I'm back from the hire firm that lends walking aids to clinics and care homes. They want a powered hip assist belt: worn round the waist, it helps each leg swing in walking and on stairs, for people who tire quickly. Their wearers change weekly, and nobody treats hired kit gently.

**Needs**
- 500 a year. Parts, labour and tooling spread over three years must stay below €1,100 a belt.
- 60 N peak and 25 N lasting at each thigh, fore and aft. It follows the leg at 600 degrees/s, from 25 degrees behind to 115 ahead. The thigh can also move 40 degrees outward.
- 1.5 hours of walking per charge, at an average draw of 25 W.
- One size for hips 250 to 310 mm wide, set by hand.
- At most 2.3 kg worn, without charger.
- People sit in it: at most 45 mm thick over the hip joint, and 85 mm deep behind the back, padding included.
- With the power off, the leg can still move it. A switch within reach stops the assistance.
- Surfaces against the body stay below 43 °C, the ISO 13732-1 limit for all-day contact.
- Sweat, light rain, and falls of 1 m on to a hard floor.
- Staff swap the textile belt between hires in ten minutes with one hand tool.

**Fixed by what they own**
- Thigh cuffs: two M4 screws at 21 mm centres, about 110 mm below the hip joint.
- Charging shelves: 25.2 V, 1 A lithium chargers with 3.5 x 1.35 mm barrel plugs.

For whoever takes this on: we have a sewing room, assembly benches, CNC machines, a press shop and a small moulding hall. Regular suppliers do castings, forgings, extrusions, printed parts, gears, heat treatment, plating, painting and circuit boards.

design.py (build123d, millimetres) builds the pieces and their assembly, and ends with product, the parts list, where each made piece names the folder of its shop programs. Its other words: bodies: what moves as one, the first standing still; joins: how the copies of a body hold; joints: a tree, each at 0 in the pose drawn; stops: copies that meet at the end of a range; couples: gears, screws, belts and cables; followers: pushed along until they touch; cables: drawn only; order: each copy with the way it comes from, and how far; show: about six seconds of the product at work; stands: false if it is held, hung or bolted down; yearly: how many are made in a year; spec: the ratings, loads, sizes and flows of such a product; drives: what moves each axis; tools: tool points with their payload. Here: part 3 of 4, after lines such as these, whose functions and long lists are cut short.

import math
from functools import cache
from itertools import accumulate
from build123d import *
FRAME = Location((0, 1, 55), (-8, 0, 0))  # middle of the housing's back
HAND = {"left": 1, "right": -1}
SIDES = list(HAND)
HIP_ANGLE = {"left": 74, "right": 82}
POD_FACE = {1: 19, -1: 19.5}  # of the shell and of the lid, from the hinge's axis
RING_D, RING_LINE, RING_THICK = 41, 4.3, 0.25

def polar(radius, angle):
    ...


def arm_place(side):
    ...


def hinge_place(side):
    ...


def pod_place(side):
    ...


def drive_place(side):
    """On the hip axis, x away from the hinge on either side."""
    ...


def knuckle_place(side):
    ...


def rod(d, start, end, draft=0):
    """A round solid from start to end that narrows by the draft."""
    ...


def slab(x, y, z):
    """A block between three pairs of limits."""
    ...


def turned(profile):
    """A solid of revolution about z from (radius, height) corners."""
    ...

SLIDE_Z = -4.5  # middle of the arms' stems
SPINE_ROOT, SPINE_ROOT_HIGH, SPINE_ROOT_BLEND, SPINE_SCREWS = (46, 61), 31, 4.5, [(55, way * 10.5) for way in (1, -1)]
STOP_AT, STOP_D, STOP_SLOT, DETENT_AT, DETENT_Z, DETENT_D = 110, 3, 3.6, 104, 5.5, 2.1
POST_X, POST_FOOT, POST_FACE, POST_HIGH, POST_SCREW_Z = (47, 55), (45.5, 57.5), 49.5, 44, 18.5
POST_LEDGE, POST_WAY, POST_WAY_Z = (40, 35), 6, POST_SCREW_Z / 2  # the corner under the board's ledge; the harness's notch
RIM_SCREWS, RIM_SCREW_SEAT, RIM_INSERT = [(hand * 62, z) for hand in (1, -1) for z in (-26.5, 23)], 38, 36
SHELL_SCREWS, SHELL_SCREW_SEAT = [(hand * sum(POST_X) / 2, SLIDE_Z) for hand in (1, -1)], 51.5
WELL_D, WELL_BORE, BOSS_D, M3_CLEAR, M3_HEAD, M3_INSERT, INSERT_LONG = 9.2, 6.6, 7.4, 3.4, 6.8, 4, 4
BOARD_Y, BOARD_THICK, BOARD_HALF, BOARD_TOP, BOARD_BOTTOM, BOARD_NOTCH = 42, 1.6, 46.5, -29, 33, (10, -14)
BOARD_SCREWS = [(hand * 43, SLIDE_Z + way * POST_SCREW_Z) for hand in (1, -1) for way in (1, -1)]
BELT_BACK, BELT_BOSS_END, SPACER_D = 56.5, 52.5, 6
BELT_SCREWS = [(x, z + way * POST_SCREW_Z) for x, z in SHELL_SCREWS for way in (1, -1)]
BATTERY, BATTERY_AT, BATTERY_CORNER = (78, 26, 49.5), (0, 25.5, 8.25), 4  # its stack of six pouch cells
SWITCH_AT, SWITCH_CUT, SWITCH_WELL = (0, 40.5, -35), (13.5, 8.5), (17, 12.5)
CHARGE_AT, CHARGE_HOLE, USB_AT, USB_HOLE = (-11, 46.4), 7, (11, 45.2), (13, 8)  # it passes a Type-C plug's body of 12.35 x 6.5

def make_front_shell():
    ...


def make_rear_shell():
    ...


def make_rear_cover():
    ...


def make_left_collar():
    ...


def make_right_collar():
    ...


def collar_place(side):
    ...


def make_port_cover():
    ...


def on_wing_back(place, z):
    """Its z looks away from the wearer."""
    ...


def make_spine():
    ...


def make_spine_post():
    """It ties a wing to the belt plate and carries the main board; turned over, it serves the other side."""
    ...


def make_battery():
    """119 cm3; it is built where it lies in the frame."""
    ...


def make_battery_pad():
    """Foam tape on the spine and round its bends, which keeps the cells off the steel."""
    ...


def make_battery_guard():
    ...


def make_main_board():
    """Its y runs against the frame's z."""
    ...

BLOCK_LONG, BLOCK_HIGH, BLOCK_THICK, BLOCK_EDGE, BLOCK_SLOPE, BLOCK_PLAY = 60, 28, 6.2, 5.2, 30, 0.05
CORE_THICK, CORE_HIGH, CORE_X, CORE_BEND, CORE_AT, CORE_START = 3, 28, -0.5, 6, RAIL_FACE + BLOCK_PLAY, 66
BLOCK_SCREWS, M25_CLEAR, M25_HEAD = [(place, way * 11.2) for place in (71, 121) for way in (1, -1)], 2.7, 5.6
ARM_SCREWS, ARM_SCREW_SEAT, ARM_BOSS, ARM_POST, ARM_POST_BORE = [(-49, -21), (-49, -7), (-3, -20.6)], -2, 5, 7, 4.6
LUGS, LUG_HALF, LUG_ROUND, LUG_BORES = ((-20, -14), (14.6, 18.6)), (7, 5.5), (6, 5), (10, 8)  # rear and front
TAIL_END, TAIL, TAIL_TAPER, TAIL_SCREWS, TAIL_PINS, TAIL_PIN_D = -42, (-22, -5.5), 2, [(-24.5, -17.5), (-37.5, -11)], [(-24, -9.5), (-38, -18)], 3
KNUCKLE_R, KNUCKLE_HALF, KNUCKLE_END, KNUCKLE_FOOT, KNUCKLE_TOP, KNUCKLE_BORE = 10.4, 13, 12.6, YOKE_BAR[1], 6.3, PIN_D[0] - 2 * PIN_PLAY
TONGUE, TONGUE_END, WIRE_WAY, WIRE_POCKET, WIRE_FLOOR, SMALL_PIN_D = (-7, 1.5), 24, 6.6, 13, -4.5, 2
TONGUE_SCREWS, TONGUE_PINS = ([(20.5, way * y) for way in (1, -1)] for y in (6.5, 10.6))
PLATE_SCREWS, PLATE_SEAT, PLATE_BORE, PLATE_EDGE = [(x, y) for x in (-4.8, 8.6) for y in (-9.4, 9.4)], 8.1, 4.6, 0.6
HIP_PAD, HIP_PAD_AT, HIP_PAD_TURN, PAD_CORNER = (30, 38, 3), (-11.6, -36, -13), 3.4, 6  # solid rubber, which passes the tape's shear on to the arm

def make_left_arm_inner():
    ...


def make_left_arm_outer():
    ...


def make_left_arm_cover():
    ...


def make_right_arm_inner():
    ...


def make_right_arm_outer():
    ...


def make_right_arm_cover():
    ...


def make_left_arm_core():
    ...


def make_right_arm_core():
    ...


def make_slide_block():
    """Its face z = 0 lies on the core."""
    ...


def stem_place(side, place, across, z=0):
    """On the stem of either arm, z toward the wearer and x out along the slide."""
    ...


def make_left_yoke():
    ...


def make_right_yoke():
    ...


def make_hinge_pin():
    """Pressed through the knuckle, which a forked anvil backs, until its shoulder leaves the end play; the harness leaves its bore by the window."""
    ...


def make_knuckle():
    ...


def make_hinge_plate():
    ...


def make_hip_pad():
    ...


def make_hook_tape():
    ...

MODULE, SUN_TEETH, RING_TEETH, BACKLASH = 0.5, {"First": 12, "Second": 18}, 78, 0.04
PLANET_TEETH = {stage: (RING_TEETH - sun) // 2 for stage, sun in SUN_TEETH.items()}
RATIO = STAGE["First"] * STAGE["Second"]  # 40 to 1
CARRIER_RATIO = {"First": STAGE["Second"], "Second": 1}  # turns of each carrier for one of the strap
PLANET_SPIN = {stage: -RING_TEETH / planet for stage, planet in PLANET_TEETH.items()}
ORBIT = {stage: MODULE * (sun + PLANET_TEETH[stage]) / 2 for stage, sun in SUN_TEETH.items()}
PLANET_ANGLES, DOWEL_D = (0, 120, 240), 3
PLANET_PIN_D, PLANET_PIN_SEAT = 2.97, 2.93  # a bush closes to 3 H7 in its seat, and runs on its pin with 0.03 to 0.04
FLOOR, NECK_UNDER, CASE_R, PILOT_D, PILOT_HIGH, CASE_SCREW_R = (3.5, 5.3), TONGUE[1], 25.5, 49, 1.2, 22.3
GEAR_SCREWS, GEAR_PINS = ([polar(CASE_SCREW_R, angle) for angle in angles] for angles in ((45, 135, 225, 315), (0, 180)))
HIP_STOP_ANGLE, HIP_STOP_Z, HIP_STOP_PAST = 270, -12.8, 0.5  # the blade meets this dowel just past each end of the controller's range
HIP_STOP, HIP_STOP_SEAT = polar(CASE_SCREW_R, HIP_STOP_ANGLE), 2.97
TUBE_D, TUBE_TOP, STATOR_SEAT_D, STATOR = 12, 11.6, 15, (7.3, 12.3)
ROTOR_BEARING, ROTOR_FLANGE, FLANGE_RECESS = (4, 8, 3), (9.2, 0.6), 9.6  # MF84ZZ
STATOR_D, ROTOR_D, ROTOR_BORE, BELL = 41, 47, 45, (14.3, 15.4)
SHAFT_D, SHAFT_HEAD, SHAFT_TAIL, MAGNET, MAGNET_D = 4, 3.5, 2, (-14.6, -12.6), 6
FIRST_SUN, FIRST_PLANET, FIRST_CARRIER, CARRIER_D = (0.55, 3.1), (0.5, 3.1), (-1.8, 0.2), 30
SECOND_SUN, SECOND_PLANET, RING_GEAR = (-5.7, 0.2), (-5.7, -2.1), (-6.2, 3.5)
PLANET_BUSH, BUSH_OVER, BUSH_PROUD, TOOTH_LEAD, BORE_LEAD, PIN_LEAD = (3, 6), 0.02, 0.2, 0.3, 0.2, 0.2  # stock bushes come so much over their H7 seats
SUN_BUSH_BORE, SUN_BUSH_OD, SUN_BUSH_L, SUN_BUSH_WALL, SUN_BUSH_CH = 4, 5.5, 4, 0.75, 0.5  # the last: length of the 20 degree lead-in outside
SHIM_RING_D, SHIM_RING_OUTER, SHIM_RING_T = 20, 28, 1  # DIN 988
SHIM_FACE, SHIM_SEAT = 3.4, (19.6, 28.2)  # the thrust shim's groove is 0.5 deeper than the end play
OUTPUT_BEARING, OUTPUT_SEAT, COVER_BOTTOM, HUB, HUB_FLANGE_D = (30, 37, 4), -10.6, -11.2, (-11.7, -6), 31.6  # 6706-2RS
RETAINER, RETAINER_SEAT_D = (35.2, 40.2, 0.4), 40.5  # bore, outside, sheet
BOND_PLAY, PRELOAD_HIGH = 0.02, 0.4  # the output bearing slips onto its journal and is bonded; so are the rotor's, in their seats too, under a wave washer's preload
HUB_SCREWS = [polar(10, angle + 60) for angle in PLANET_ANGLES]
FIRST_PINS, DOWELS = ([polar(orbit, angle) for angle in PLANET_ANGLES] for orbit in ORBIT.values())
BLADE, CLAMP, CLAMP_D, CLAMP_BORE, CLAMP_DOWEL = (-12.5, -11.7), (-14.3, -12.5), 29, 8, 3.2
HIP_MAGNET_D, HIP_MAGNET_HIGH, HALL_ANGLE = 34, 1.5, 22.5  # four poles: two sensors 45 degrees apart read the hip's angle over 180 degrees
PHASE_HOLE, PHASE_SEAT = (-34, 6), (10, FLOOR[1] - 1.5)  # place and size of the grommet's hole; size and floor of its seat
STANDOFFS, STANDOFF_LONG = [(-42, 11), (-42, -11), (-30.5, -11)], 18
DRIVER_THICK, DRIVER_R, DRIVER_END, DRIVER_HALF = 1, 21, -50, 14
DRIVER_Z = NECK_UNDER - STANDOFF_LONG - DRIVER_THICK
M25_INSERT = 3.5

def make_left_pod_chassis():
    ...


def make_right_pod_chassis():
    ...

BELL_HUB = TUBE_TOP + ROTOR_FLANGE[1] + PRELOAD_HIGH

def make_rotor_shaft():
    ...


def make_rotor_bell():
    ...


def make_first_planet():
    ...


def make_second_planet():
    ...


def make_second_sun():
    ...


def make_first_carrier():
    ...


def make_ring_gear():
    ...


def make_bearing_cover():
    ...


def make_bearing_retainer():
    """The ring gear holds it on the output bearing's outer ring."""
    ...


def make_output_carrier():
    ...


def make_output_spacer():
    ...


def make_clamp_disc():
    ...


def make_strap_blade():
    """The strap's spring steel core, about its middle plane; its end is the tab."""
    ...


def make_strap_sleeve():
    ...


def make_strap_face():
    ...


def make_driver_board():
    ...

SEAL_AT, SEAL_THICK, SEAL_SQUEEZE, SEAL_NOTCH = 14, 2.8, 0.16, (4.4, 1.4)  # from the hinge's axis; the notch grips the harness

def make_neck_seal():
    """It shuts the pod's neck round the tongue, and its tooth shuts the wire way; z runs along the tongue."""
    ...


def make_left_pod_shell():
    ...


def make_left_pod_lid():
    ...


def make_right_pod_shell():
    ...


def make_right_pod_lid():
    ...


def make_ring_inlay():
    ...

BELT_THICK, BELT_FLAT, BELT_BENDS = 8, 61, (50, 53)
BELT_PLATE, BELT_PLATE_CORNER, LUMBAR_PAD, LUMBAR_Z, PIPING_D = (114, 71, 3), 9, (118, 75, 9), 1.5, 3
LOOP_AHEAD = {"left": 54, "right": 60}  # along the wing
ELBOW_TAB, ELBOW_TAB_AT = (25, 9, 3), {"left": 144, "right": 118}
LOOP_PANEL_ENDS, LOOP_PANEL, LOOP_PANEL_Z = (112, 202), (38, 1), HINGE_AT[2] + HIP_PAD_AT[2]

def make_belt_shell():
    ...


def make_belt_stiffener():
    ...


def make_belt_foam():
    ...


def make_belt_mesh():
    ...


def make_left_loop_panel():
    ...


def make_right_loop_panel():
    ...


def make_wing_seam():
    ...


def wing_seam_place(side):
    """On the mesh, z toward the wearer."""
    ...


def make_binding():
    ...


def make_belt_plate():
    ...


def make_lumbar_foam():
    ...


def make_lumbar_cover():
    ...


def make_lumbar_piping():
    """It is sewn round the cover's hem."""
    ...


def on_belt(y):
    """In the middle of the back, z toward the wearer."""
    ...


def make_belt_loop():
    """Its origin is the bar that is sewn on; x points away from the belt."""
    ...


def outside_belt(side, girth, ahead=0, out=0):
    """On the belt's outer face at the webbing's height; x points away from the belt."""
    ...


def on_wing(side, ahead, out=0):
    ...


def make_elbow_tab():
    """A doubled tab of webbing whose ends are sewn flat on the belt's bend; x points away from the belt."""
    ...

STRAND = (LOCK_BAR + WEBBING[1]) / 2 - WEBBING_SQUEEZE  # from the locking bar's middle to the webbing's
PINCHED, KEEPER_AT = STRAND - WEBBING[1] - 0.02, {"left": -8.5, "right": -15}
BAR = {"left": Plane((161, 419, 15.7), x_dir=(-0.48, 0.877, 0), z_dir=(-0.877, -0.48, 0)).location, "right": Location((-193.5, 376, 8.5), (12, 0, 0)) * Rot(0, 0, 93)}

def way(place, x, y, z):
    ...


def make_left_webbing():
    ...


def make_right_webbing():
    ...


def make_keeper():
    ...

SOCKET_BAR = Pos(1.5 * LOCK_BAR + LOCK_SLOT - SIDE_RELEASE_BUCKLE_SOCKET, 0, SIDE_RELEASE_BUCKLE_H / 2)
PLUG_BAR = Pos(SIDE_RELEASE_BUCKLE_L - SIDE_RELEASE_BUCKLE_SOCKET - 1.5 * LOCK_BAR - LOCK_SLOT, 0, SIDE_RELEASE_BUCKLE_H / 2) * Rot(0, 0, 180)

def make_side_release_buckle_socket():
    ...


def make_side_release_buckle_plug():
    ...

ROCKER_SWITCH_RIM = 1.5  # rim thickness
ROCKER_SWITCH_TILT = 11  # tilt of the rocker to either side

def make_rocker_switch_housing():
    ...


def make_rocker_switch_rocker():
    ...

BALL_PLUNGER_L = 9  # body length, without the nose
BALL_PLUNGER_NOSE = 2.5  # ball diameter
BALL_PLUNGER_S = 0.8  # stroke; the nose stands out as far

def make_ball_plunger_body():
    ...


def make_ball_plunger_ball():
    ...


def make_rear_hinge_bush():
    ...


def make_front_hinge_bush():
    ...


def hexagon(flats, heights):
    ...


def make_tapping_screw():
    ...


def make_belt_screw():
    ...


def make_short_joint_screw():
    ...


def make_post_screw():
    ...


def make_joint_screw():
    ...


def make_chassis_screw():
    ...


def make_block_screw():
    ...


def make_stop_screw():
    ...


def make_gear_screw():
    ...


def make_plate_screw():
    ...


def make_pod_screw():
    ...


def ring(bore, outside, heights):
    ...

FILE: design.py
def make_case_insert():
    return ring(3, M3_INSERT, (-4, 0))


def make_belt_spacer():
    return ring(3.2, SPACER_D, (0, BELT_BACK + BELT_THICK - POST_FACE))


def spring_pin(d, length):
    """ISO 8752, as it sits in its hole; its slot faces -y."""
    with BuildPart() as pin:
        add(turned([(0.3 * d, 0), (0.4 * d, 0), (d / 2, -0.2 * d), (d / 2, 0.2 * d - length), (0.4 * d, -length), (0.3 * d, -length)]))
        add(slab((-0.06 * d, 0.06 * d), (-d, 0), (-length, 0)), mode=Mode.SUBTRACT)
    return pin.part


def make_yoke_pin():
    return spring_pin(TAIL_PIN_D, 6)


def make_chassis_pin():
    return spring_pin(SMALL_PIN_D, 10)


def make_gear_pin():
    return spring_pin(SMALL_PIN_D, 16)


def make_grommet():
    """For a 6 hole in a panel of 1.5, whose face is z = 0."""
    hole = PHASE_HOLE[1] / 2
    with BuildPart() as grommet:
        add(turned([(2, 1.5), (4.5, 1.5), (4.5, 0), (hole, 0), (hole, -1.5), (4.5, -1.5), (4.5, -3), (2, -3)]))
        fillet(grommet.edges().group_by(Axis.Z)[0] + grommet.edges().group_by(Axis.Z)[-1], 0.5)
    return grommet.part


def make_pod_insert():
    return ring(2.5, M25_INSERT, (-4, 0))


WAVE_WASHER, WAVE_WASHER_HIGH, WAVE_WASHER_FREE = (8.2, 14, 0.15), 0.6, 1.08  # bore, outside, sheet
PRELOAD_WASHER, PRELOAD_FREE = (4.1, 5.8, 0.08), 0.7


def wave_washer(size, high):
    """Three waves, at its working height."""
    rise = (high - size[2]) / 2
    rims = [Edge.make_spline([(*polar(d / 2, angle), rise + rise * math.cos(math.radians(3 * angle))) for angle in range(0, 360, 10)], periodic=True) for d in size[:2]]
    with BuildPart() as washer:
        extrude(Face.make_surface_from_curves(*rims), amount=size[2], dir=(0, 0, 1))
    return washer.part


def make_wave_washer():
    return wave_washer(WAVE_WASHER, WAVE_WASHER_HIGH)


def make_preload_washer():
    return wave_washer(PRELOAD_WASHER, PRELOAD_HIGH)


def planet_bush(heights):
    """Its bore is drawn as it is when pressed in."""
    return ring(PLANET_BUSH[0], PLANET_BUSH[1] + BUSH_OVER, (-BUSH_PROUD, heights[1] - heights[0] + BUSH_PROUD))


def make_first_bush():
    return planet_bush(FIRST_PLANET)


def make_second_bush():
    return planet_bush(SECOND_PLANET)


def make_sun_bush():
    lead = SUN_BUSH_CH * math.tan(math.radians(20))
    with BuildPart() as bush:
        Cylinder((SUN_BUSH_OD + BUSH_OVER) / 2, SUN_BUSH_L, align=(Align.CENTER, Align.CENTER, Align.MIN))
        chamfer(bush.edges().filter_by(GeomType.CIRCLE), SUN_BUSH_CH, lead, reference=bush.faces().filter_by(GeomType.CYLINDER)[0])
        Cylinder(SUN_BUSH_BORE / 2, 3 * SUN_BUSH_L, mode=Mode.SUBTRACT)
        chamfer(bush.edges().filter_by(GeomType.CIRCLE).filter_by(lambda e: abs(e.radius - SUN_BUSH_BORE / 2) < 0.01), 0.2 * SUN_BUSH_WALL)
        with Locations((0, -SUN_BUSH_OD / 2, 0)):
            Box(0.1 + 0.008 * SUN_BUSH_OD, SUN_BUSH_OD, 3 * SUN_BUSH_L, mode=Mode.SUBTRACT)  # the joint
    return bush.part


def make_shim_ring_ring():
    with BuildPart() as ring:
        with BuildSketch():
            Circle(SHIM_RING_OUTER / 2)
            Circle(SHIM_RING_D / 2 + 0.03, mode=Mode.SUBTRACT)  # the hole runs a little over the shaft
        extrude(amount=SHIM_RING_T)
    return ring.part


def make_hip_magnet():
    return ring(CLAMP_D + 0.1, HIP_MAGNET_D, (BLADE[0] - HIP_MAGNET_HIGH, BLADE[0]))


def make_magnet():
    return ring(SHAFT_TAIL, MAGNET_D, MAGNET)


def make_standoff():
    with BuildPart() as standoff:
        add([hexagon(5, (0, STANDOFF_LONG)), rod(2.5, (0, 0, 0), (0, 0, -8))])
        add(rod(2.5, (0, 0, STANDOFF_LONG), (0, 0, STANDOFF_LONG - 7)), mode=Mode.SUBTRACT)
    return standoff.part


def dowel(d, length):
    r = d / 2
    with BuildPart() as pin:
        add(turned([(0, 0), (r - 0.15, 0), (r, 0.2), (r, length - 0.2), (r - 0.15, length), (0, length)]))
    return pin.part


def make_short_dowel():
    return dowel(PLANET_PIN_D, 5)


def make_stop_dowel():
    return dowel(DOWEL_D, 6)


def make_long_dowel():
    return dowel(PLANET_PIN_D, 12)


def make_rotor_bearing_inner():
    return ring(ROTOR_BEARING[0], 5.3, (-ROTOR_BEARING[2], 0))


def make_rotor_bearing_outer():
    """Its flanged face is z = 0."""
    r, (flange, thick) = ROTOR_BEARING[1] / 2, ROTOR_FLANGE
    with BuildPart() as outer:
        add(turned([(2.7, -0.15), (3.4, -0.15), (3.4, 0), (flange / 2, 0), (flange / 2, -thick), (r, -thick), (r, -ROTOR_BEARING[2]), (3.4, -ROTOR_BEARING[2]), (3.4, 0.15 - ROTOR_BEARING[2]), (2.7, 0.15 - ROTOR_BEARING[2])]))
    return outer.part


def make_output_bearing_inner():
    return ring(OUTPUT_BEARING[0], 32.4, (0, OUTPUT_BEARING[2]))


def make_output_bearing_outer():
    r, high = OUTPUT_BEARING[1] / 2, OUTPUT_BEARING[2]
    with BuildPart() as outer:
        add(turned([(16.25, 0.2), (17.4, 0.2), (17.4, 0), (r, 0), (r, high), (17.4, high), (17.4, high - 0.2), (16.25, high - 0.2)]))
    return outer.part


STATOR_SLOTS, ROTOR_POLES, END_TURNS = 12, 14, 1.4

def make_stator():
    with BuildPart() as stator:
        with BuildSketch(Plane.XY.offset(STATOR[0])):
            Circle(STATOR_D / 2)
            Circle(TUBE_D / 2, mode=Mode.SUBTRACT)
            with PolarLocations(STATOR_D / 2 - 4, STATOR_SLOTS, 180 / STATOR_SLOTS):
                Rectangle(9, 1.2, mode=Mode.SUBTRACT)
        extrude(amount=STATOR[1] - STATOR[0])
        with BuildSketch(Plane.XY.offset(STATOR[0] - END_TURNS)):
            with PolarLocations(STATOR_D / 2 - 5, STATOR_SLOTS):
                RectangleRounded(7.6, 4.6, 1.2)  # the coils
        extrude(amount=STATOR[1] - STATOR[0] + 2 * END_TURNS)
    return stator.part


def make_rotor():
    with BuildPart() as rotor:
        add(ring(ROTOR_BORE, ROTOR_D, (STATOR[0], BELL[0])))
        with BuildSketch(Plane.XY.offset(STATOR[0])):
            Circle(ROTOR_BORE / 2 + 0.2)
            Circle(STATOR_D / 2 + 0.4, mode=Mode.SUBTRACT)
            with PolarLocations(ROTOR_BORE / 2, ROTOR_POLES):
                Rectangle(5, 1.6, mode=Mode.SUBTRACT)  # between the magnets
        extrude(amount=STATOR[1] - STATOR[0] + 0.5)
    return rotor.part


# Side-entry connectors, their mouths along -y: ways, pitch, half widths of the socket and of the plug's nose and tail, the socket's mouth and back, the plug's tail, and the height
CONNECTORS = {
    **{kind: (ways, 2, (ways + 2, ways + 0.6, ways + 1.8), (-4.2, 3.5), -7, 2) for kind, ways in (("two-way", 2), ("four-way", 4), ("motor", 5), ("six-way", 6))},  # Molex Pico-Lock 2.0
    "supply": (2, 2.2, (3.3, 2.3, 2.5), (-2.6, 2.2), -4.6, 2.3), "bus": (2, 1.25, (2.9, 1.9, 1.9), (-2.4, 1.6), -4.8, 4.2)}  # the second is a JST GH


def socket(kind):
    _, _, (half, nose, _), (mouth, back), _, high = CONNECTORS[kind]
    with BuildPart() as body:
        add(slab((-half, half), (mouth, back), (0, high)))
        add(slab((-nose, nose), (mouth, 0), (0.25, high)), mode=Mode.SUBTRACT)
    return body.part


def plug(kind):
    _, _, (_, nose, half), (mouth, _), tail, high = CONNECTORS[kind]
    with BuildPart() as body:
        add([slab((-nose, nose), (tail, 0), (0.25, high)), slab((-half, half), (tail, mouth - 0.1), (0.25, high))])
    return body.part


def make_main_socket():
    return socket("four-way")


def make_main_plug():
    return plug("four-way")


def make_battery_socket():
    """Six ways against the arms' four, so that the pack's plug goes into no other socket."""
    return socket("six-way")


def make_battery_plug():
    return plug("six-way")


def make_switch_socket():
    return socket("two-way")


def make_switch_plug():
    return plug("two-way")


def make_motor_socket():
    return socket("motor")


def make_motor_plug():
    return plug("motor")


def make_supply_socket():
    return socket("supply")


def make_supply_plug():
    return plug("supply")


def make_bus_socket():
    return socket("bus")


def make_bus_plug():
    return plug("bus")


def make_charge_socket():
    """For a 3.5 x 1.35 barrel plug; its mouth looks along -y."""
    with BuildPart() as jack:
        add(slab((-4, 4), (-4.7, 4.7), (0, 5.4)))
        add(rod(3.9, (0, -4.7, 2.8), (0, 3, 2.8)), mode=Mode.SUBTRACT)
        add(rod(1.35, (0, -3.7, 2.8), (0, 3, 2.8)))
    return jack.part


def make_usb_socket():
    """USB type C; its mouth looks along -y."""
    with BuildPart() as usb:
        with BuildSketch(Plane.XZ.offset(-3.7)):
            with Locations((0, 1.6)):
                RectangleRounded(9, 3.2, 1.2)
        extrude(amount=7.4)
        with BuildSketch(Plane.XZ.offset(3.7)):
            with Locations((0, 1.6)):
                RectangleRounded(8.3, 2.5, 1)
                Rectangle(6.6, 0.7, mode=Mode.SUBTRACT)
        extrude(amount=-6, mode=Mode.SUBTRACT)
    return usb.part


def strain_relief(start, d, length, z):
    """A ribbed sleeve that runs along +x."""
    return [rod(d - 1.6, (start - 1, 0, z), (start + length, 0, z), 2)] + [rod(d - 0.12 * k, (start + k, 0, z), (start + k + 1.6, 0, z)) for k in range(0, length - 1, 3)]


def moulded_plug(length, wide, high, radius):
    with BuildPart() as body:
        Box(length, wide, high, align=(Align.MIN, Align.CENTER, Align.MIN))
        fillet(body.edges().filter_by(Axis.X), radius)
        chamfer(body.faces().sort_by(Axis.X)[-1].edges(), radius / 3)
    return body.part


ADAPTER = (95, 43, 30)


def make_adapter():
    length, wide, high = ADAPTER
    with BuildPart() as adapter:
        Box(*ADAPTER, align=(Align.MIN, Align.CENTER, Align.MIN))
        fillet(adapter.edges().filter_by(Axis.Z), 4)
        fillet(adapter.edges().group_by(Axis.Z)[-1] + adapter.edges().group_by(Axis.Z)[0], 2)
        with BuildSketch(Plane.XY.offset(high)):
            with Locations((length / 2, 0)):
                RectangleRounded(length - 18, wide - 8, 2)  # recess of the rating plate
                with GridLocations(length - 11, wide - 11, 2, 2):
                    Circle(0.8)  # dimples
        extrude(amount=-0.3, mode=Mode.SUBTRACT)
        with BuildSketch(Plane.XY.offset(high / 2)):  # the seam of its halves
            with Locations((length / 2, 0)):
                Rectangle(length + 2, wide + 2)
                RectangleRounded(length - 0.8, wide - 0.8, 3.6, mode=Mode.SUBTRACT)
        extrude(amount=0.3, both=True, mode=Mode.SUBTRACT)
        add([Pos(0, 11) * sleeve for sleeve in strain_relief(length, 9, 16, high / 2)])
        add([rod(9, (0, y, high / 2), (14, y, high / 2)) for y in (-4.3, 4.3)], mode=Mode.SUBTRACT)  # IEC 60320 C8 inlet
    return adapter.part


def make_charge_plug():
    with BuildPart() as body:
        add([moulded_plug(30, 16, 10, 4), rod(3.5, (0, 0, 5), (-9.5, 0, 5)), *strain_relief(30, 9, 13, 5)])
    return body.part


def make_appliance_connector():
    """IEC 60320 C7."""
    with BuildPart() as body:
        add([Pos(14, 0) * moulded_plug(18, 14, 16, 3), *strain_relief(32, 9, 10, 8)] + [rod(8.2, (0, 0, z), (15, 0, z)) for z in (4.2, 11.8)])
    return body.part


def make_mains_plug():
    """NEMA 1-15: blades 6.35 x 1.5, 12.7 apart."""
    with BuildPart() as body:
        add(Solid.make_loft([Plane.YZ.offset(x) * Pos(0, 8) * Wire.make_rect(wide, high) for x, wide, high in ((0, 26, 16), (5, 26, 16), (13, 19, 14), (22, 16, 12))], True))
        add(strain_relief(22, 11, 16, 8) + [slab((-16, 1), (y - 0.75, y + 0.75), (4.8, 11.15)) for y in (-6.35, 6.35)])
    return body.part


def make_usb_plug():
    """USB type A, a shell of 12 x 4.5; it lies on its edge."""
    with BuildPart() as body:
        add([moulded_plug(16, 6.5, 15, 1.5), slab((-11, 1), (-2.25, 2.25), (1.5, 13.5)), rod(5, (15, 0, 7.5), (22, 0, 7.5), 5)])
    return body.part


def make_usb_c_plug():
    """Under its cap."""
    with BuildPart() as body:
        add([moulded_plug(24, 11, 7.5, 1.5), rod(5, (23, 0, 3.75), (29, 0, 3.75), 5)])
    return body.part


CORD_TIE = (22, 18, 0.6, 2.5)  # width and height of its loop, and its section


def make_cord_tie():
    """A twist tie round a hank that runs along y."""
    wide, high, thick, long = CORD_TIE
    with BuildPart() as tie:
        with BuildSketch(Plane.XZ):
            with Locations((0, high / 2)):
                RectangleRounded(wide, high, 6)
                RectangleRounded(wide - 2 * thick, high - 2 * thick, 6 - thick, mode=Mode.SUBTRACT)
        extrude(amount=long / 2, both=True)
        add(rod(1.6, (0, 0, high - thick / 2), (6, 2, high + 3)))
    return tie.part


# ---------------------------------------------------------------- where things sit
UP, DOWN, AHEAD, BACK = Rot(0, 0, 0), Rot(180, 0, 0), Rot(-90, 0, 0), Rot(90, 0, 0)  # which way a piece's z looks
MAIN_BOARD = FRAME * Pos(0, BOARD_Y, 0) * AHEAD
SWITCH = FRAME * Pos(SWITCH_AT) * DOWN
# x, y and turn on their boards
MAIN_SOCKETS = {side: (HAND[side] * 29, -SLIDE_Z - POST_WAY_Z, HAND[side] * 90) for side in SIDES}  # the arms' two have one pin-out
BATTERY_SOCKET, BATTERY_PINS = (-21, 19, 90), {"minus": (1, 2), "plus": (5, 6)}  # the two ways between the poles stay empty
SWITCH_SOCKET, CHARGE_SOCKET, USB_SOCKET = (0, 8, 0), (CHARGE_AT[0], 4.7 - BOARD_BOTTOM, 0), (USB_AT[0], 3.7 - BOARD_BOTTOM, 0)
DRIVER_SOCKETS = {"motor": (-24.5, 0, -90), "supply": (-46.2, 3.9, 90), "bus": (-46.2, -3.7, 90)}
BESIDE = {"adapter": Location((-36.5, 400, 0), -90), "charge plug": Location((-55, 280, 0), -87), "connector": Location((56, 359, 0), -81), "mains plug": Location((20, 217, 0), 50), "usb plug": Location((73, 157, 0), 202), "usb c plug": Location((79, 146.5, 0), 198)}
CORD_TIES = [Location((-45, 215, 0), 5), Location((69, 276, 0), 0)]


def on_main_board(x, y, turn):
    return MAIN_BOARD * Location((x, y, BOARD_THICK), turn)


def on_driver_board(side, x, y, turn):
    return drive_place(side) * Location((x, y, DRIVER_Z + DRIVER_THICK), turn)


def wheel_place(side, ratio):
    """Whatever turns about the hip axis, ratio times as far as the strap."""
    return drive_place(side) * Rot(0, 0, HAND[side] * HIP_ANGLE[side] * ratio)


def rotor_place(side):
    """The first planets have an odd number of teeth, so their sun meets them with a gap."""
    return wheel_place(side, RATIO) * Rot(0, 0, 180 / SUN_TEETH["First"])


def carrier_place(side):
    return wheel_place(side, CARRIER_RATIO["First"])


def planet_place(side, stage, angle, z):
    turn = HAND[side] * HIP_ANGLE[side] * CARRIER_RATIO[stage]
    return wheel_place(side, CARRIER_RATIO[stage]) * Rot(0, 0, angle) * Location((ORBIT[stage], 0, z), 180 / PLANET_TEETH[stage] + turn * PLANET_SPIN[stage])


def strap_place(side):
    return wheel_place(side, 1) * Pos(0, 0, sum(BLADE) / 2) * (UP if side == "left" else DOWN)


def in_pod(side, x, y, z):
    return pod_place(side) * Pos(HAND[side] * x, y, z)


def in_arm(side, x, y, z):
    return arm_place(side) * Pos(HAND[side] * x, y, z)


def inward(side):
    """Turns a piece's z toward the wearer."""
    return Rot(0, -90 * HAND[side], 0)


def hip_pad_place(side):
    return in_arm(side, *HIP_PAD_AT) * Rot(0, 0, -HAND[side] * HIP_PAD_TURN) * inward(side)


ROTOR_BEARINGS = [Pos(0, 0, BELL_HUB - PRELOAD_HIGH), Pos(0, 0, FLOOR[0]) * DOWN]
BELT_FACE = BELT_BACK + BELT_THICK
POSTS = [FRAME * Pos(0, 0, SLIDE_Z) * Rot(0, turn, 0) for turn in (0, 180)]
# How far the rim of a detent hole pushes the ball back into its plunger
BALL_SEATED = BALL_PLUNGER_S - BLOCK_PLAY - BALL_PLUNGER_NOSE / 2 + math.sqrt(BALL_PLUNGER_NOSE ** 2 - DETENT_D ** 2) / 2

if __name__ == "__main__":
    short_joint_screw, joint_screw, gear_screw, plate_screw, pod_screw = make_short_joint_screw(), make_joint_screw(), make_gear_screw(), make_plate_screw(), make_pod_screw()
    tapping_screw, case_insert, pod_insert, standoff = make_tapping_screw(), make_case_insert(), make_pod_insert(), make_standoff()
    assembly = Compound(children=[
        FRAME * make_rear_shell(),  # Rear shell-1
        FRAME * make_rear_cover(),  # Rear cover-1
        FRAME * make_front_shell(),  # Front shell-1
        collar_place("left") * make_left_collar(),  # Left collar-1
        collar_place("right") * make_right_collar(),  # Right collar-1
        FRAME * make_port_cover(),  # Port cover-1
        FRAME * make_spine(),  # Spine-1
        *[place * make_spine_post() for place in POSTS],  # Spine post
        *[place * Pos(0, 0, -SLIDE_Z) * on_wing_back(*at) * make_post_screw() for place in POSTS for at in SPINE_SCREWS],  # Post screw, thread lock
        *[FRAME * Pos(x, RIM_INSERT, z) * AHEAD * case_insert for x, z in RIM_SCREWS],  # Case insert
        *[FRAME * Pos(x, RIM_SCREW_SEAT, z) * AHEAD * joint_screw for x, z in RIM_SCREWS],  # Rim screw, nylon patch
        *[FRAME * Pos(x, SHELL_SCREW_SEAT, z) * AHEAD * short_joint_screw for x, z in SHELL_SCREWS],  # Shell screw, nylon patch
        FRAME * make_battery_pad(),  # Battery pad-1
        FRAME * make_battery(),  # Battery-1
        FRAME * Pos(BATTERY_AT[0], BOARD_Y, BATTERY_AT[2]) * BACK * make_battery_guard(),  # Battery guard-1
        MAIN_BOARD * make_main_board(),  # Main board-1
        *[FRAME * Pos(x, BOARD_Y + BOARD_THICK, z) * AHEAD * short_joint_screw for x, z in BOARD_SCREWS],  # Board screw, nylon patch
        *[on_main_board(*spot) * make_main_socket() for spot in MAIN_SOCKETS.values()],  # Main socket
        *[on_main_board(*spot) * make_main_plug() for spot in MAIN_SOCKETS.values()],  # Main plug
        on_main_board(*BATTERY_SOCKET) * make_battery_socket(),  # Battery socket-1
        on_main_board(*BATTERY_SOCKET) * make_battery_plug(),  # Battery plug-1
        on_main_board(*SWITCH_SOCKET) * make_switch_socket(),  # Switch socket-1
        on_main_board(*SWITCH_SOCKET) * make_switch_plug(),  # Switch plug-1
        on_main_board(*CHARGE_SOCKET) * make_charge_socket(),  # Charge socket-1
        on_main_board(*USB_SOCKET) * make_usb_socket(),  # USB socket-1
        SWITCH * make_rocker_switch_housing(),  # Power switch-1
        SWITCH * make_rocker_switch_rocker(),  # Power switch rocker-1
        FRAME * make_belt_shell(),  # Belt shell-1
        FRAME * make_belt_stiffener(),  # Belt stiffener-1
        FRAME * make_belt_foam(),  # Belt foam-1
        FRAME * make_belt_mesh(),  # Belt mesh-1
        FRAME * make_binding(),  # Belt binding-1
        *[wing_seam_place(side) * make_wing_seam() for side in SIDES],  # Wing seam
        on_belt(BELT_FACE) * make_belt_plate(),  # Belt plate-1
        *[FRAME * Pos(x, POST_FACE, z) * AHEAD * make_belt_spacer() for x, z in BELT_SCREWS],  # Belt spacer
        *[FRAME * Pos(x, BELT_FACE + BELT_PLATE[2], z) * AHEAD * make_belt_screw() for x, z in BELT_SCREWS],  # Belt screw, nylon patch
        on_belt(BELT_FACE + BELT_PLATE[2]) * make_lumbar_foam(),  # Lumbar foam-1
        on_belt(BELT_FACE) * make_lumbar_cover(),  # Lumbar cover-1
        on_belt(BELT_FACE) * make_lumbar_piping(),  # Lumbar piping-1
        *[on_wing(side, LOOP_AHEAD[side]) * make_belt_loop() for side in SIDES],  # Belt loop
        FRAME * make_left_loop_panel(),  # Left loop panel-1
        FRAME * make_right_loop_panel(),  # Right loop panel-1
        *[outside_belt(side, ELBOW_TAB_AT[side], out=LOOP_PANEL[1]) * make_elbow_tab() for side in SIDES],  # Elbow tab
        BAR["left"] * make_left_webbing(),  # Left webbing-1
        BAR["right"] * make_right_webbing(),  # Right webbing-1
        *[BAR[side] * Pos(KEEPER_AT[side], 0, STRAND) * make_keeper() for side in SIDES],  # Webbing keeper
        BAR["right"] * SOCKET_BAR.inverse() * make_side_release_buckle_socket(),  # Buckle socket-1
        BAR["left"] * Rot(0, -90, 0) * PLUG_BAR.inverse() * make_side_release_buckle_plug(),  # Buckle plug-1
        arm_place("left") * make_left_arm_core(),  # Left arm core-1
        arm_place("right") * make_right_arm_core(),  # Right arm core-1
        arm_place("left") * make_left_arm_inner(),  # Left arm inner shell-1
        arm_place("right") * make_right_arm_inner(),  # Right arm inner shell-1
        arm_place("left") * make_left_arm_outer(),  # Left arm outer shell-1
        arm_place("right") * make_right_arm_outer(),  # Right arm outer shell-1
        arm_place("left") * make_left_arm_cover(),  # Left arm cover-1
        arm_place("right") * make_right_arm_cover(),  # Right arm cover-1
        *[in_arm(side, ARM_SCREW_SEAT, y, z) * inward(side) * tapping_screw for side in SIDES for y, z in ARM_SCREWS],  # Arm screw
        *[hip_pad_place(side) * make_hip_pad() for side in SIDES],  # Hip pad
        *[hip_pad_place(side) * Pos(0, 0, HIP_PAD[2]) * make_hook_tape() for side in SIDES],  # Hook tape
        *[stem_place(side, CORE_START + BLOCK_LONG / 2, CORE_AT) * make_slide_block() for side in SIDES],  # Slide block
        *[stem_place(side, place, CORE_AT + CORE_THICK, z) * make_block_screw() for side in SIDES for place, z in BLOCK_SCREWS],  # Block screw, thread lock
        *[stem_place(side, STOP_AT, CORE_AT + CORE_THICK) * make_stop_screw() for side in SIDES],  # Stop screw, thread lock
        *[stem_place(side, DETENT_AT, CORE_AT, DETENT_Z) * DOWN * make_ball_plunger_body() for side in SIDES],  # Ball plunger, thread lock
        *[stem_place(side, DETENT_AT, CORE_AT + BALL_SEATED, DETENT_Z) * DOWN * make_ball_plunger_ball() for side in SIDES],  # Plunger ball
        hinge_place("left") * make_left_yoke(),  # Left yoke-1
        hinge_place("right") * make_right_yoke(),  # Right yoke-1
        *[hinge_place(side) * Pos(HAND[side] * CORE_X, y, z) * inward(side) * short_joint_screw for side in SIDES for y, z in TAIL_SCREWS],  # Yoke screw, thread lock
        *[hinge_place(side) * Pos(HAND[side] * CORE_X, y, z) * Rot(-55, 0, 0) * inward(side) * make_yoke_pin() for side in SIDES for y, z in TAIL_PINS],  # Yoke pin
        *[hinge_place(side) * Pos(0, LUGS[0][0], 0) * AHEAD * Rot(0, 0, 90 - 90 * HAND[side]) * make_hinge_pin() for side in SIDES],  # Hinge pin
        *[hinge_place(side) * Pos(0, KNUCKLE_HALF, 0) * AHEAD * make_wave_washer() for side in SIDES],  # Wave washer
        *[hinge_place(side) * Pos(0, LUGS[0][1], 0) * AHEAD * make_rear_hinge_bush() for side in SIDES],  # Rear hinge bush
        *[hinge_place(side) * Pos(0, LUGS[1][0], 0) * BACK * make_front_hinge_bush() for side in SIDES],  # Front hinge bush
        *[knuckle_place(side) * make_knuckle() for side in SIDES],  # Knuckle
        *[knuckle_place(side) * make_hinge_plate() for side in SIDES],  # Hinge plate
        *[knuckle_place(side) * Pos(x, y, PLATE_SEAT) * plate_screw for side in SIDES for x, y in PLATE_SCREWS],  # Plate screw, thread lock
        *[knuckle_place(side) * Plane.YZ.offset(SEAL_AT).location * make_neck_seal() for side in SIDES],  # Neck seal
        drive_place("left") * make_left_pod_chassis(),  # Left pod chassis-1
        drive_place("right") * make_right_pod_chassis(),  # Right pod chassis-1
        *[knuckle_place(side) * Pos(x, y, FLOOR[1]) * make_chassis_screw() for side in SIDES for x, y in TONGUE_SCREWS],  # Chassis screw, thread lock
        *[knuckle_place(side) * Location((x, y, FLOOR[1]), 90) * make_chassis_pin() for side in SIDES for x, y in TONGUE_PINS],  # Chassis pin
        *[drive_place(side) * Pos(PHASE_HOLE[0], 0, FLOOR[1]) * make_grommet() for side in SIDES],  # Grommet
        *[drive_place(side) * place * make_rotor_bearing_outer() for side in SIDES for place in ROTOR_BEARINGS],  # Rotor bearing outer ring
        *[drive_place(side) * place * make_rotor_bearing_inner() for side in SIDES for place in ROTOR_BEARINGS],  # Rotor bearing inner ring
        *[drive_place(side) * ROTOR_BEARINGS[0] * make_preload_washer() for side in SIDES],  # Preload washer
        *[drive_place(side) * make_stator() for side in SIDES],  # Motor stator
        *[rotor_place(side) * make_rotor() for side in SIDES],  # Motor rotor
        *[rotor_place(side) * make_rotor_bell() for side in SIDES],  # Rotor bell
        *[rotor_place(side) * make_rotor_shaft() for side in SIDES],  # Rotor shaft
        *[drive_place(side) * make_magnet() for side in SIDES],  # Encoder magnet
        *[drive_place(side) * make_ring_gear() for side in SIDES],  # Ring gear
        *[drive_place(side) * Pos(0, 0, SHIM_FACE) * make_shim_ring_ring() for side in SIDES],  # Thrust shim
        *[planet_place(side, "First", angle, FIRST_PLANET[0]) * make_first_planet() for side in SIDES for angle in PLANET_ANGLES],  # First planet
        *[planet_place(side, "First", angle, FIRST_PLANET[0]) * make_first_bush() for side in SIDES for angle in PLANET_ANGLES],  # First planet bush
        *[carrier_place(side) * make_first_carrier() for side in SIDES],  # First carrier
        *[carrier_place(side) * Pos(x, y, FIRST_CARRIER[0]) * make_short_dowel() for side in SIDES for x, y in FIRST_PINS],  # First planet pin
        *[carrier_place(side) * make_second_sun() for side in SIDES],  # Second sun
        *[carrier_place(side) * Pos(0, 0, SECOND_SUN[0]) * make_sun_bush() for side in SIDES],  # Sun bush
        *[planet_place(side, "Second", angle, SECOND_PLANET[0]) * make_second_planet() for side in SIDES for angle in PLANET_ANGLES],  # Second planet
        *[planet_place(side, "Second", angle, SECOND_PLANET[0]) * make_second_bush() for side in SIDES for angle in PLANET_ANGLES],  # Second planet bush
        *[wheel_place(side, 1) * make_output_carrier() for side in SIDES],  # Output carrier
        *[wheel_place(side, 1) * Pos(x, y, CLAMP[0]) * make_long_dowel() for side in SIDES for x, y in DOWELS],  # Second planet pin
        *[drive_place(side) * Pos(0, 0, OUTPUT_SEAT) * make_output_bearing_outer() for side in SIDES],  # Output bearing outer ring
        *[drive_place(side) * Pos(0, 0, OUTPUT_SEAT) * make_output_bearing_inner() for side in SIDES],  # Output bearing inner ring
        *[drive_place(side) * Pos(0, 0, RING_GEAR[0] - RETAINER[2]) * make_bearing_retainer() for side in SIDES],  # Bearing retainer
        *[pod_place(side) * make_bearing_cover() for side in SIDES],  # Bearing cover
        *[in_pod(side, *HIP_STOP, HIP_STOP_Z) * make_stop_dowel() for side in SIDES],  # Hip stop pin
        *[drive_place(side) * Pos(x, y, FLOOR[1]) * make_gear_pin() for side in SIDES for x, y in GEAR_PINS],  # Gear pin
        *[drive_place(side) * Pos(x, y, FLOOR[1]) * gear_screw for side in SIDES for x, y in GEAR_SCREWS],  # Gear screw, thread lock
        *[drive_place(side) * make_output_spacer() for side in SIDES],  # Output spacer
        *[strap_place(side) * make_strap_blade() for side in SIDES],  # Strap blade
        *[strap_place(side) * make_strap_sleeve() for side in SIDES],  # Strap sleeve
        *[strap_place(side) * make_strap_face() for side in SIDES],  # Strap face
        *[wheel_place(side, 1) * make_clamp_disc() for side in SIDES],  # Clamp disc
        *[drive_place(side) * make_hip_magnet() for side in SIDES],  # Hip encoder magnet
        *[wheel_place(side, 1) * Pos(x, y, CLAMP[0]) * DOWN * pod_screw for side in SIDES for x, y in HUB_SCREWS],  # Clamp screw, thread lock
        pod_place("left") * make_left_pod_shell(),  # Left pod shell-1
        pod_place("right") * make_right_pod_shell(),  # Right pod shell-1
        pod_place("left") * make_left_pod_lid(),  # Left pod lid-1
        pod_place("right") * make_right_pod_lid(),  # Right pod lid-1
        *[pod_place(side) * face * Pos(0, 0, high - RING_THICK) * make_ring_inlay() for side in SIDES for face, high in zip((UP, DOWN), POD_FACE.values())],  # Ring inlay
        *[in_pod(side, x, y, FLOOR[1]) * DOWN * pod_insert for side in SIDES for x, y in STANDOFFS],  # Pod insert
        *[in_pod(side, x, y, NECK_UNDER) * DOWN * standoff for side in SIDES for x, y in STANDOFFS],  # Standoff
        *[in_pod(side, x, y, -POD_FACE[-1]) * DOWN * pod_screw for side in SIDES for x, y in STANDOFFS],  # Lid screw, nylon patch
        *[drive_place(side) * Pos(0, 0, DRIVER_Z) * make_driver_board() for side in SIDES],  # Driver board
        *[on_driver_board(side, *DRIVER_SOCKETS["motor"]) * make_motor_socket() for side in SIDES],  # Motor socket
        *[on_driver_board(side, *DRIVER_SOCKETS["motor"]) * make_motor_plug() for side in SIDES],  # Motor plug
        *[on_driver_board(side, *DRIVER_SOCKETS["supply"]) * make_supply_socket() for side in SIDES],  # Supply socket
        *[on_driver_board(side, *DRIVER_SOCKETS["supply"]) * make_supply_plug() for side in SIDES],  # Supply plug
        *[on_driver_board(side, *DRIVER_SOCKETS["bus"]) * make_bus_socket() for side in SIDES],  # Bus socket
        *[on_driver_board(side, *DRIVER_SOCKETS["bus"]) * make_bus_plug() for side in SIDES],  # Bus plug
        BESIDE["adapter"] * make_adapter(),  # Mains adapter-1
        BESIDE["charge plug"] * make_charge_plug(),  # Charge plug-1
        BESIDE["connector"] * make_appliance_connector(),  # Appliance connector-1
        BESIDE["mains plug"] * make_mains_plug(),  # Mains plug-1
        BESIDE["usb plug"] * make_usb_plug(),  # USB plug-1
        BESIDE["usb c plug"] * make_usb_c_plug(),  # USB-C plug-1
        *[place * make_cord_tie() for place in CORD_TIES],  # Cord tie
    ])


# ---------------------------------------------------------------- product
def spot(place, x=0, y=0, z=0):
    return [round(v, 3) for v in (place * Pos(x, y, z)).position]


def toward(place, x, y, z):
    return [round(v, 6) for v in way(place, x, y, z).normalized()]


# Screws near PC-ABS have a patch, as thread lock would crack it
LOCKS = {**dict.fromkeys(("Post screw", "Block screw", "Stop screw", "Ball plunger", "Yoke screw", "Plate screw", "Chassis screw", "Gear screw", "Clamp screw"), ", thread lock"),
         **dict.fromkeys(("Rim screw", "Shell screw", "Board screw", "Belt screw", "Lid screw"), ", nylon patch")}


def copies(name, count):
    return [f"{name}{LOCKS.get(name, '')}-{k + 1}" for k in range(count)]


def of(side, name, count=1):
    """The copies of a piece on one side."""
    if name[0].islower():
        return [f"{side.title()} {name}-1"]
    return copies(name, 2 * count)[SIDES.index(side) * count:][:count]


def one(side, name):
    return of(side, name)[0]


def made(folder, material, finish, **more):
    return {"folder": folder, "material": material, "finish": finish, **more}


def bought(name, material, finish, grams, **more):
    return {"bought": name, "material": material, "finish": finish, "grams": grams, **more}


def slotted_pin(d, length, grams):
    return bought(f"slotted spring pin ISO 8752 {d} x {length}, heavy duty", "spring steel", "oiled spring steel", grams)


def thread(d, pitch, start, end, male=False):
    return {"male": male, "d": d, "pitch": pitch, "from": list(start), "to": list(end)}


BLACK, SILVER, ALUMINIUM, GEAR_STEEL = "#141416 plastic", "#c9cbce paint", "aluminium 6061-T6", "case-hardening steel 16MnCr5"
HARD_ALUMINIUM, ALLOY_STEEL = "aluminium 7075-T6", "alloy steel 42CrMo4"
MOTOR = "frameless outer-rotor brushless motor 47 x 5, 12 slots, 14 poles, 24 V, 0.145 N m rated, 0.32 N m peak, with winding thermistor"
SWITCH_NAME = "rectangular rocker switch 15 x 10.5, cut-out 13.5 x 8.5, 1-pole, 3 A"
PLUNGER = "ball plunger M4 x 9, slot, steel, heavy spring, 12 to 18 N"

SIX_WAY, FIVE_WAY, FOUR_WAY, TWO_WAY = (f"latching connector Pico-Lock 2.0, {ways}-way, 6 A, socket and plug" for ways in (6, 5, 4, 2))
SMALL_BEARING, LARGE_BEARING = "flanged ball bearing MF84ZZ, 4 x 8 x 3", "thin section ball bearing 6706-2RS, 30 x 37 x 4"
CLOTH = "#161618 fabric"

PIECES = {
    "Rear shell": made("rear_shell", "PC-ABS V0", BLACK),
    "Rear cover": made("rear_cover", "PC-ABS", SILVER),
    "Front shell": made("front_shell", "PC-ABS V0", BLACK),
    "Port cover": made("port_cover", "TPU", "#2a2a2c rubber"),
    "Spine": made("spine", ALLOY_STEEL, "zinc steel"),
    "Spine post": made("spine_post", ALUMINIUM, "aluminium"),
    "Battery pad": made("battery_pad", "foam", "black foam"),
    "Battery guard": made("battery_guard", "foam", "black foam"),
    "Main board": made("main_board", "FR4", "green"),
    "Belt shell": made("belt_shell", "fabric", CLOTH),
    "Belt stiffener": made("belt_stiffener", "PP", "black plastic", flexible=True),
    "Belt foam": made("belt_foam", "foam", "black foam"),
    "Belt mesh": made("belt_mesh", "fabric", CLOTH),
    "Belt plate": made("belt_plate", ALUMINIUM, "anodised aluminium"),
    "Lumbar foam": made("lumbar_foam", "foam", "black foam"),
    "Lumbar cover": made("lumbar_cover", "fabric", "#1d1e21 fabric"),
    "Hip pad": made("hip_pad", "rubber EPDM", "#2b2d30 rubber"),
    "Slide block": made("slide_block", HARD_ALUMINIUM, "hard anodised aluminium"),
    "Hinge pin": made("hinge_pin", "stainless steel 420", "stainless steel"),
    "Knuckle": made("knuckle", ALUMINIUM, "anodised aluminium"),
    "Hinge plate": made("hinge_plate", ALUMINIUM, "anodised aluminium"),
    "Neck seal": made("neck_seal", "TPU", "#2a2a2c rubber"),
    "Rotor bell": made("rotor_bell", ALUMINIUM, "aluminium"),
    "Rotor shaft": made("rotor_shaft", GEAR_STEEL, "ground steel"),
    "Ring gear": made("ring_gear", ALLOY_STEEL, "steel"),
    "First planet": made("first_planet", GEAR_STEEL, "steel"),
    "First carrier": made("first_carrier", "steel C45", "steel"),
    "Second sun": made("second_sun", GEAR_STEEL, "steel"),
    "Second planet": made("second_planet", GEAR_STEEL, "steel"),
    "Output carrier": made("output_carrier", "steel C45", "steel"),
    "Bearing cover": made("bearing_cover", HARD_ALUMINIUM, "aluminium"),
    "Bearing retainer": made("bearing_retainer", "stainless spring steel 301", "stainless steel"),
    "Output spacer": made("output_spacer", ALUMINIUM, "aluminium"),
    "Clamp disc": made("clamp_disc", ALUMINIUM, "aluminium"),
    "Strap blade": made("strap_blade", "stainless spring steel 301", "#222224 paint"),
    "Strap sleeve": made("strap_sleeve", "TPU", "#262628 rubber"),
    "Strap face": made("strap_face", "TPU", "#262628 rubber"),
    "Ring inlay": made("ring_inlay", "PC", "#f58a1f plastic"),
    "Driver board": made("driver_board", "FR4", "green"),
    **{f"{side.title()} {name}": made(f"{side}_{name.replace(' ', '_')}", material, finish) for side in SIDES for name, material, finish in (
        ("collar", "PC-ABS", BLACK), ("arm core", ALLOY_STEEL, "zinc steel"), ("arm inner shell", "PC-ABS", BLACK), ("arm outer shell", "PC-ABS", BLACK),
        ("arm cover", "PC-ABS", SILVER), ("yoke", HARD_ALUMINIUM, "anodised aluminium"), ("pod chassis", ALUMINIUM, "aluminium"), ("pod shell", "PC-ABS", SILVER), ("pod lid", "PC-ABS", SILVER))},
    "Case insert": {"bought": "INSERT M3x4"},
    "Pod insert": {"bought": "INSERT M2.5x4"},
    "Post screw": {"bought": "ISO10642 M3x10"},
    "Shell screw": {"bought": "ISO7380 M3x6", "finish": "blackened steel"},
    "Rim screw": {"bought": "ISO7380 M3x8", "finish": "blackened steel"},
    "Belt screw": {"bought": "ISO7380 M3x25", "finish": "blackened steel"},
    "Yoke screw": {"bought": "ISO7380 M3x6"},
    "Chassis screw": {"bought": "ISO7380 M3x10"},
    "Stop screw": {"bought": "ISO4762 M3x5"},
    "Gear screw": {"bought": "ISO7045 M2x16"},
    "Plate screw": {"bought": "ISO10642 M2x5", "finish": "blackened steel"},
    "Clamp screw": {"bought": "ISO10642 M2.5x8"},
    "Lid screw": {"bought": "ISO10642 M2.5x8"},
    "Arm screw": {"bought": "TAPPING 2.2x9.5", "finish": "blackened steel"},
    "Block screw": {"bought": "ISO4762 M2.5x8"},
    "Board screw": {"bought": "ISO7380 M3x6", "finish": "blackened steel"},
    "Belt spacer": bought("aluminium round spacer M3 x 15, plain, outside 6", "aluminium", "plain aluminium", 0.82),
    "Yoke pin": slotted_pin(TAIL_PIN_D, 6, 0.2),
    "Chassis pin": slotted_pin(SMALL_PIN_D, 10, 0.15),
    "Gear pin": slotted_pin(SMALL_PIN_D, 16, 0.24),
    "Grommet": bought("rubber grommet for a 6 mm hole, 6 x 4, 1.5 mm panel", "rubber", "black rubber", 0.23, flexible=True),
    "Hip stop pin": bought("hardened dowel pin 3 m6 x 6, steel, ISO 8734", "hardened steel, 60 HRC", "ground steel", 0.33),
    "Wave washer": bought(f"wave spring washer 8.2 x 14 x 0.15, free height {WAVE_WASHER_FREE}, for 8 mm shaft, 25 N", "stainless spring steel 301", "stainless steel", 0.12, flexible=True),
    "Preload washer": bought(f"wave spring washer 4.1 x 5.8 x 0.08, free height {PRELOAD_FREE}, for 4 mm shaft, 5 N", "stainless spring steel 301", "stainless steel", 0.01, flexible=True),
    "First planet bush": bought("sintered bronze bush 3 x 6 x 3, oil-soaked", "sintered bronze", "bronze", 0.42),
    "Second planet bush": bought("sintered bronze bush 3 x 6 x 4, oil-soaked", "sintered bronze", "bronze", 0.56),
    "Sun bush": bought("wrapped composite bush 4 x 5.5 x 4", "steel with bronze and PTFE", "steel", 0.33),
    "Thrust shim": bought("shim ring 20 x 28 x 1, steel, DIN 988", "steel strip, cold rolled", "steel", 2.368),
    "Standoff": bought("male-female hexagon standoff M2.5 x 18 + 8, 5 across flats, aluminium", "aluminium", "aluminium", 1, threads=[thread(2.5, 0.45, (0, 0, -0.6), (0, 0, -8), True), thread(2.5, 0.45, (0, 0, STANDOFF_LONG), (0, 0, STANDOFF_LONG - 7))]),
    "First planet pin": bought(f"hardened precision pin {PLANET_PIN_D} x 5, steel, ground to 0.004", "hardened steel, 60 HRC", "ground steel", 0.27),
    "Second planet pin": bought(f"hardened precision pin {PLANET_PIN_D} x 12, steel, ground to 0.004", "hardened steel, 60 HRC", "ground steel", 0.65),
    "Rear hinge bush": bought("flanged plain bush 8 x 10 x 5.5, flange 15, plastic", "filled pa6 with solid lubricant", "dark grey plastic", 0.37),
    "Front hinge bush": bought("flanged plain bush 6 x 8 x 4, flange 12, plastic", "filled pa6 with solid lubricant", "dark grey plastic", 0.22),
    "Ball plunger": bought(PLUNGER, "mild steel", "blackened steel", 0.67, threads=[thread(4, 0.7, (0, 0, -BALL_PLUNGER_L), (0, 0, 0), True)]),
    "Plunger ball": bought(PLUNGER, "hardened steel", "hardened steel", 0.064),
    "Rotor bearing outer ring": bought(SMALL_BEARING, "bearing steel", "steel", 0.45),
    "Rotor bearing inner ring": bought(SMALL_BEARING, "bearing steel", "steel", 0.2),
    "Output bearing outer ring": bought(LARGE_BEARING, "bearing steel", "steel", 4.5),
    "Output bearing inner ring": bought(LARGE_BEARING, "bearing steel", "steel", 3),
    "Motor stator": bought(MOTOR, "electrical steel and copper", "copper", 47),
    "Motor rotor": bought(MOTOR, "steel and neodymium", "steel", 16),
    "Encoder magnet": bought("diametric ring magnet 6 x 2 x 2, N42, for a magnetic encoder", "neodymium", "nickel", 0.38),
    "Hip encoder magnet": bought("bonded ring magnet 34 x 29 x 1.5, four poles, sine-magnetised, for an absolute angle encoder", "bonded neodymium", "black", 2.2),
    "Battery": bought("lithium polymer battery pack 6S, 22.2 V 1.9 Ah, 42 Wh, with protection, balancing and thermistor", "lithium cells", "#2b62b0 plastic", 270),
    "Power switch": bought(SWITCH_NAME, "pa66", "black plastic", 1.4),
    "Power switch rocker": bought(SWITCH_NAME, "pa66", "black plastic", 0.5),
    **{name: bought(FOUR_WAY, "pa66", "black plastic", 0.25) for name in ("Main socket", "Main plug")},
    **{name: bought(SIX_WAY, "pa66", "black plastic", 0.35) for name in ("Battery socket", "Battery plug")},
    **{name: bought(FIVE_WAY, "pa66", "black plastic", 0.3) for name in ("Motor socket", "Motor plug")},
    **{name: bought("latching power connector, 2.2 mm pitch, 2-way, 5 A, socket and plug", "pa66", "black plastic", 0.1) for name in ("Supply socket", "Supply plug")},
    **{name: bought("latching connector JST GH, 2-way, 1 A, socket and plug", "pa66", "white plastic", 0.1) for name in ("Bus socket", "Bus plug")},
    **{name: bought(TWO_WAY, "pa66", "black plastic", 0.15) for name in ("Switch socket", "Switch plug")},
    "Charge socket": bought("DC board socket 3.5 x 1.35, 30 V 2 A", "pa66", "black plastic", 0.7),
    "USB socket": bought("USB type C board socket, 16 pins", "stainless steel", "stainless steel", 0.6),
    "Belt binding": bought("knitted binding tape 30 mm, by the metre", "fabric", "#1b1b1e fabric", 14),
    "Wing seam": bought("bar-tack seam of bonded polyester thread", "fabric", "#0c0c0d fabric", 0.03),
    "Lumbar piping": bought("piping 3 mm, by the metre", "fabric", "#232428 fabric", 1),
    "Hook tape": bought("self-adhesive mushroom hook tape, 25 N/cm2 in shear, die-cut 29 x 37", "fabric", "#2b2d30 fabric", 0.7),
    **{f"{side.title()} loop panel": bought("sew-on loop tape 38 mm, by the metre", "fabric", CLOTH, 1.2) for side in SIDES},
    "Left webbing": bought("polyester webbing 25 x 1.2, by the metre", "fabric", CLOTH, 8),
    "Right webbing": bought("polyester webbing 25 x 1.2, by the metre", "fabric", CLOTH, 8),
    "Webbing keeper": bought("elastic keeper loop for 25 mm webbing", "fabric", CLOTH, 0.4),
    "Elbow tab": bought("sewn tab of polyester webbing 25 x 1.2", "fabric", CLOTH, 0.4),
    "Belt loop": bought("webbing loop 25 mm, acetal, black", "pom", "black plastic", 0.8),
    "Buckle socket": bought("dual-adjust side-release buckle 25 mm, acetal, black, socket half", "pom", "black plastic", 3.6),
    "Buckle plug": bought("dual-adjust side-release buckle 25 mm, acetal, black, plug half", "pom", "black plastic", 2.8),
    "Mains adapter": bought("desktop charger 25.2 V 1 A", "plastic", BLACK, 150),
    "Charge plug": bought("moulded barrel plug 3.5 x 1.35 of the charger's lead", "pvc", BLACK, 10),
    "Appliance connector": bought("moulded connector IEC 60320 C7 of the mains cord", "pvc", BLACK, 10),
    "Mains plug": bought("moulded plug NEMA 1-15 of the mains cord", "pvc", BLACK, 15),
    "USB plug": bought("moulded type A plug of the USB lead", "pvc", "#3a3b3e plastic", 5),
    "USB-C plug": bought("moulded type C plug of the USB lead", "pvc", "#3a3b3e plastic", 3),
    "Cord tie": bought("plastic-coated wire twist tie", "pvc", BLACK, 0.3, flexible=True),
}
PIECES = {name + LOCKS.get(name, ""): piece for name, piece in PIECES.items()}
BODIES = {"frame": ["Spine-1"], "rocker": ["Power switch rocker-1"]}
JOINTS = [{"name": "power", "type": "hinge", "on": "frame", "moves": "rocker", "at": spot(SWITCH, 0, 0, ROCKER_SWITCH_RIM / 2), "axis": toward(SWITCH, 0, 1, 0), "range": [0, 2 * ROCKER_SWITCH_TILT], "holds_by": ["Power switch rocker-1", "Power switch-1"]}]
BOARD_SOCKETS = [*copies("Main socket", len(SIDES)), "Battery socket-1", "Switch socket-1", "Charge socket-1", "USB socket-1"]
JOINS = [
    ["Rear cover-1", "Rear shell-1", "glue"], ["Port cover-1", "Front shell-1", "press"], ["Power switch-1", "Front shell-1", "snap"],
    ["Battery pad-1", "Spine-1", "glue"], ["Battery guard-1", "Main board-1", "glue"],  # the pack lies between these two, in the rear shell's cradle and behind the switch's shield
    *[[insert, "Rear shell-1", "press"] for insert in copies("Case insert", len(RIM_SCREWS))],  # all inserts are set hot
    *[[part, "Main board-1", "solder"] for part in BOARD_SOCKETS],
    ["Belt stiffener-1", "Belt shell-1", "sew"], *[[seam, "Belt mesh-1", "sew"] for seam in copies("Wing seam", 2)], ["Lumbar piping-1", "Lumbar cover-1", "sew"],
    ["Belt foam-1", "Belt shell-1", "sew"], ["Belt mesh-1", "Belt foam-1", "sew"], ["Belt binding-1", "Belt shell-1", "sew"], ["Belt binding-1", "Belt mesh-1", "sew"],
    ["Lumbar foam-1", "Belt plate-1", "glue"],  # it holds by hook-and-loop tape, and pulls off to bare the screws
    ["Lumbar cover-1", "Lumbar foam-1", "glue"],
    *[[loop, "Belt shell-1", "sew"] for loop in copies("Belt loop", 2)],  # each loop by a short tab of tape that isn't drawn
    ["Buckle plug-1", "Left webbing-1", "clamp"], ["Buckle socket-1", "Right webbing-1", "clamp"],  # each webbing is threaded through its half's ladder lock
]
STOPS, COUPLES, FOLLOWERS, DRIVES, TOOLS, CABLES, LOADS = [], [], [], [], [], [], []
RATED, PEAK, THIGH_PUSH = 3, 6.6, 60  # N m at each hip, and N at its tab


def step(put, place, direction, travel=40):
    return {"put": put, "from": toward(place, *direction), "travel": travel}


def group(name, steps, place, direction, travel=60):
    return [{"group": name, "steps": steps}, step([f"@{name}"], place, direction, travel)]


def plug_in(plug, place, kind, out, travel):
    """Along its socket from the board's edge or face; out: the way it came there, along the socket's z."""
    stroke = 1 - CONNECTORS[kind][3][0]
    return {"put": [plug], "path": [[round(v, 3) for v in way(place, *move)] for move in ((0, -stroke, 0), (0, 0, out * travel))]}
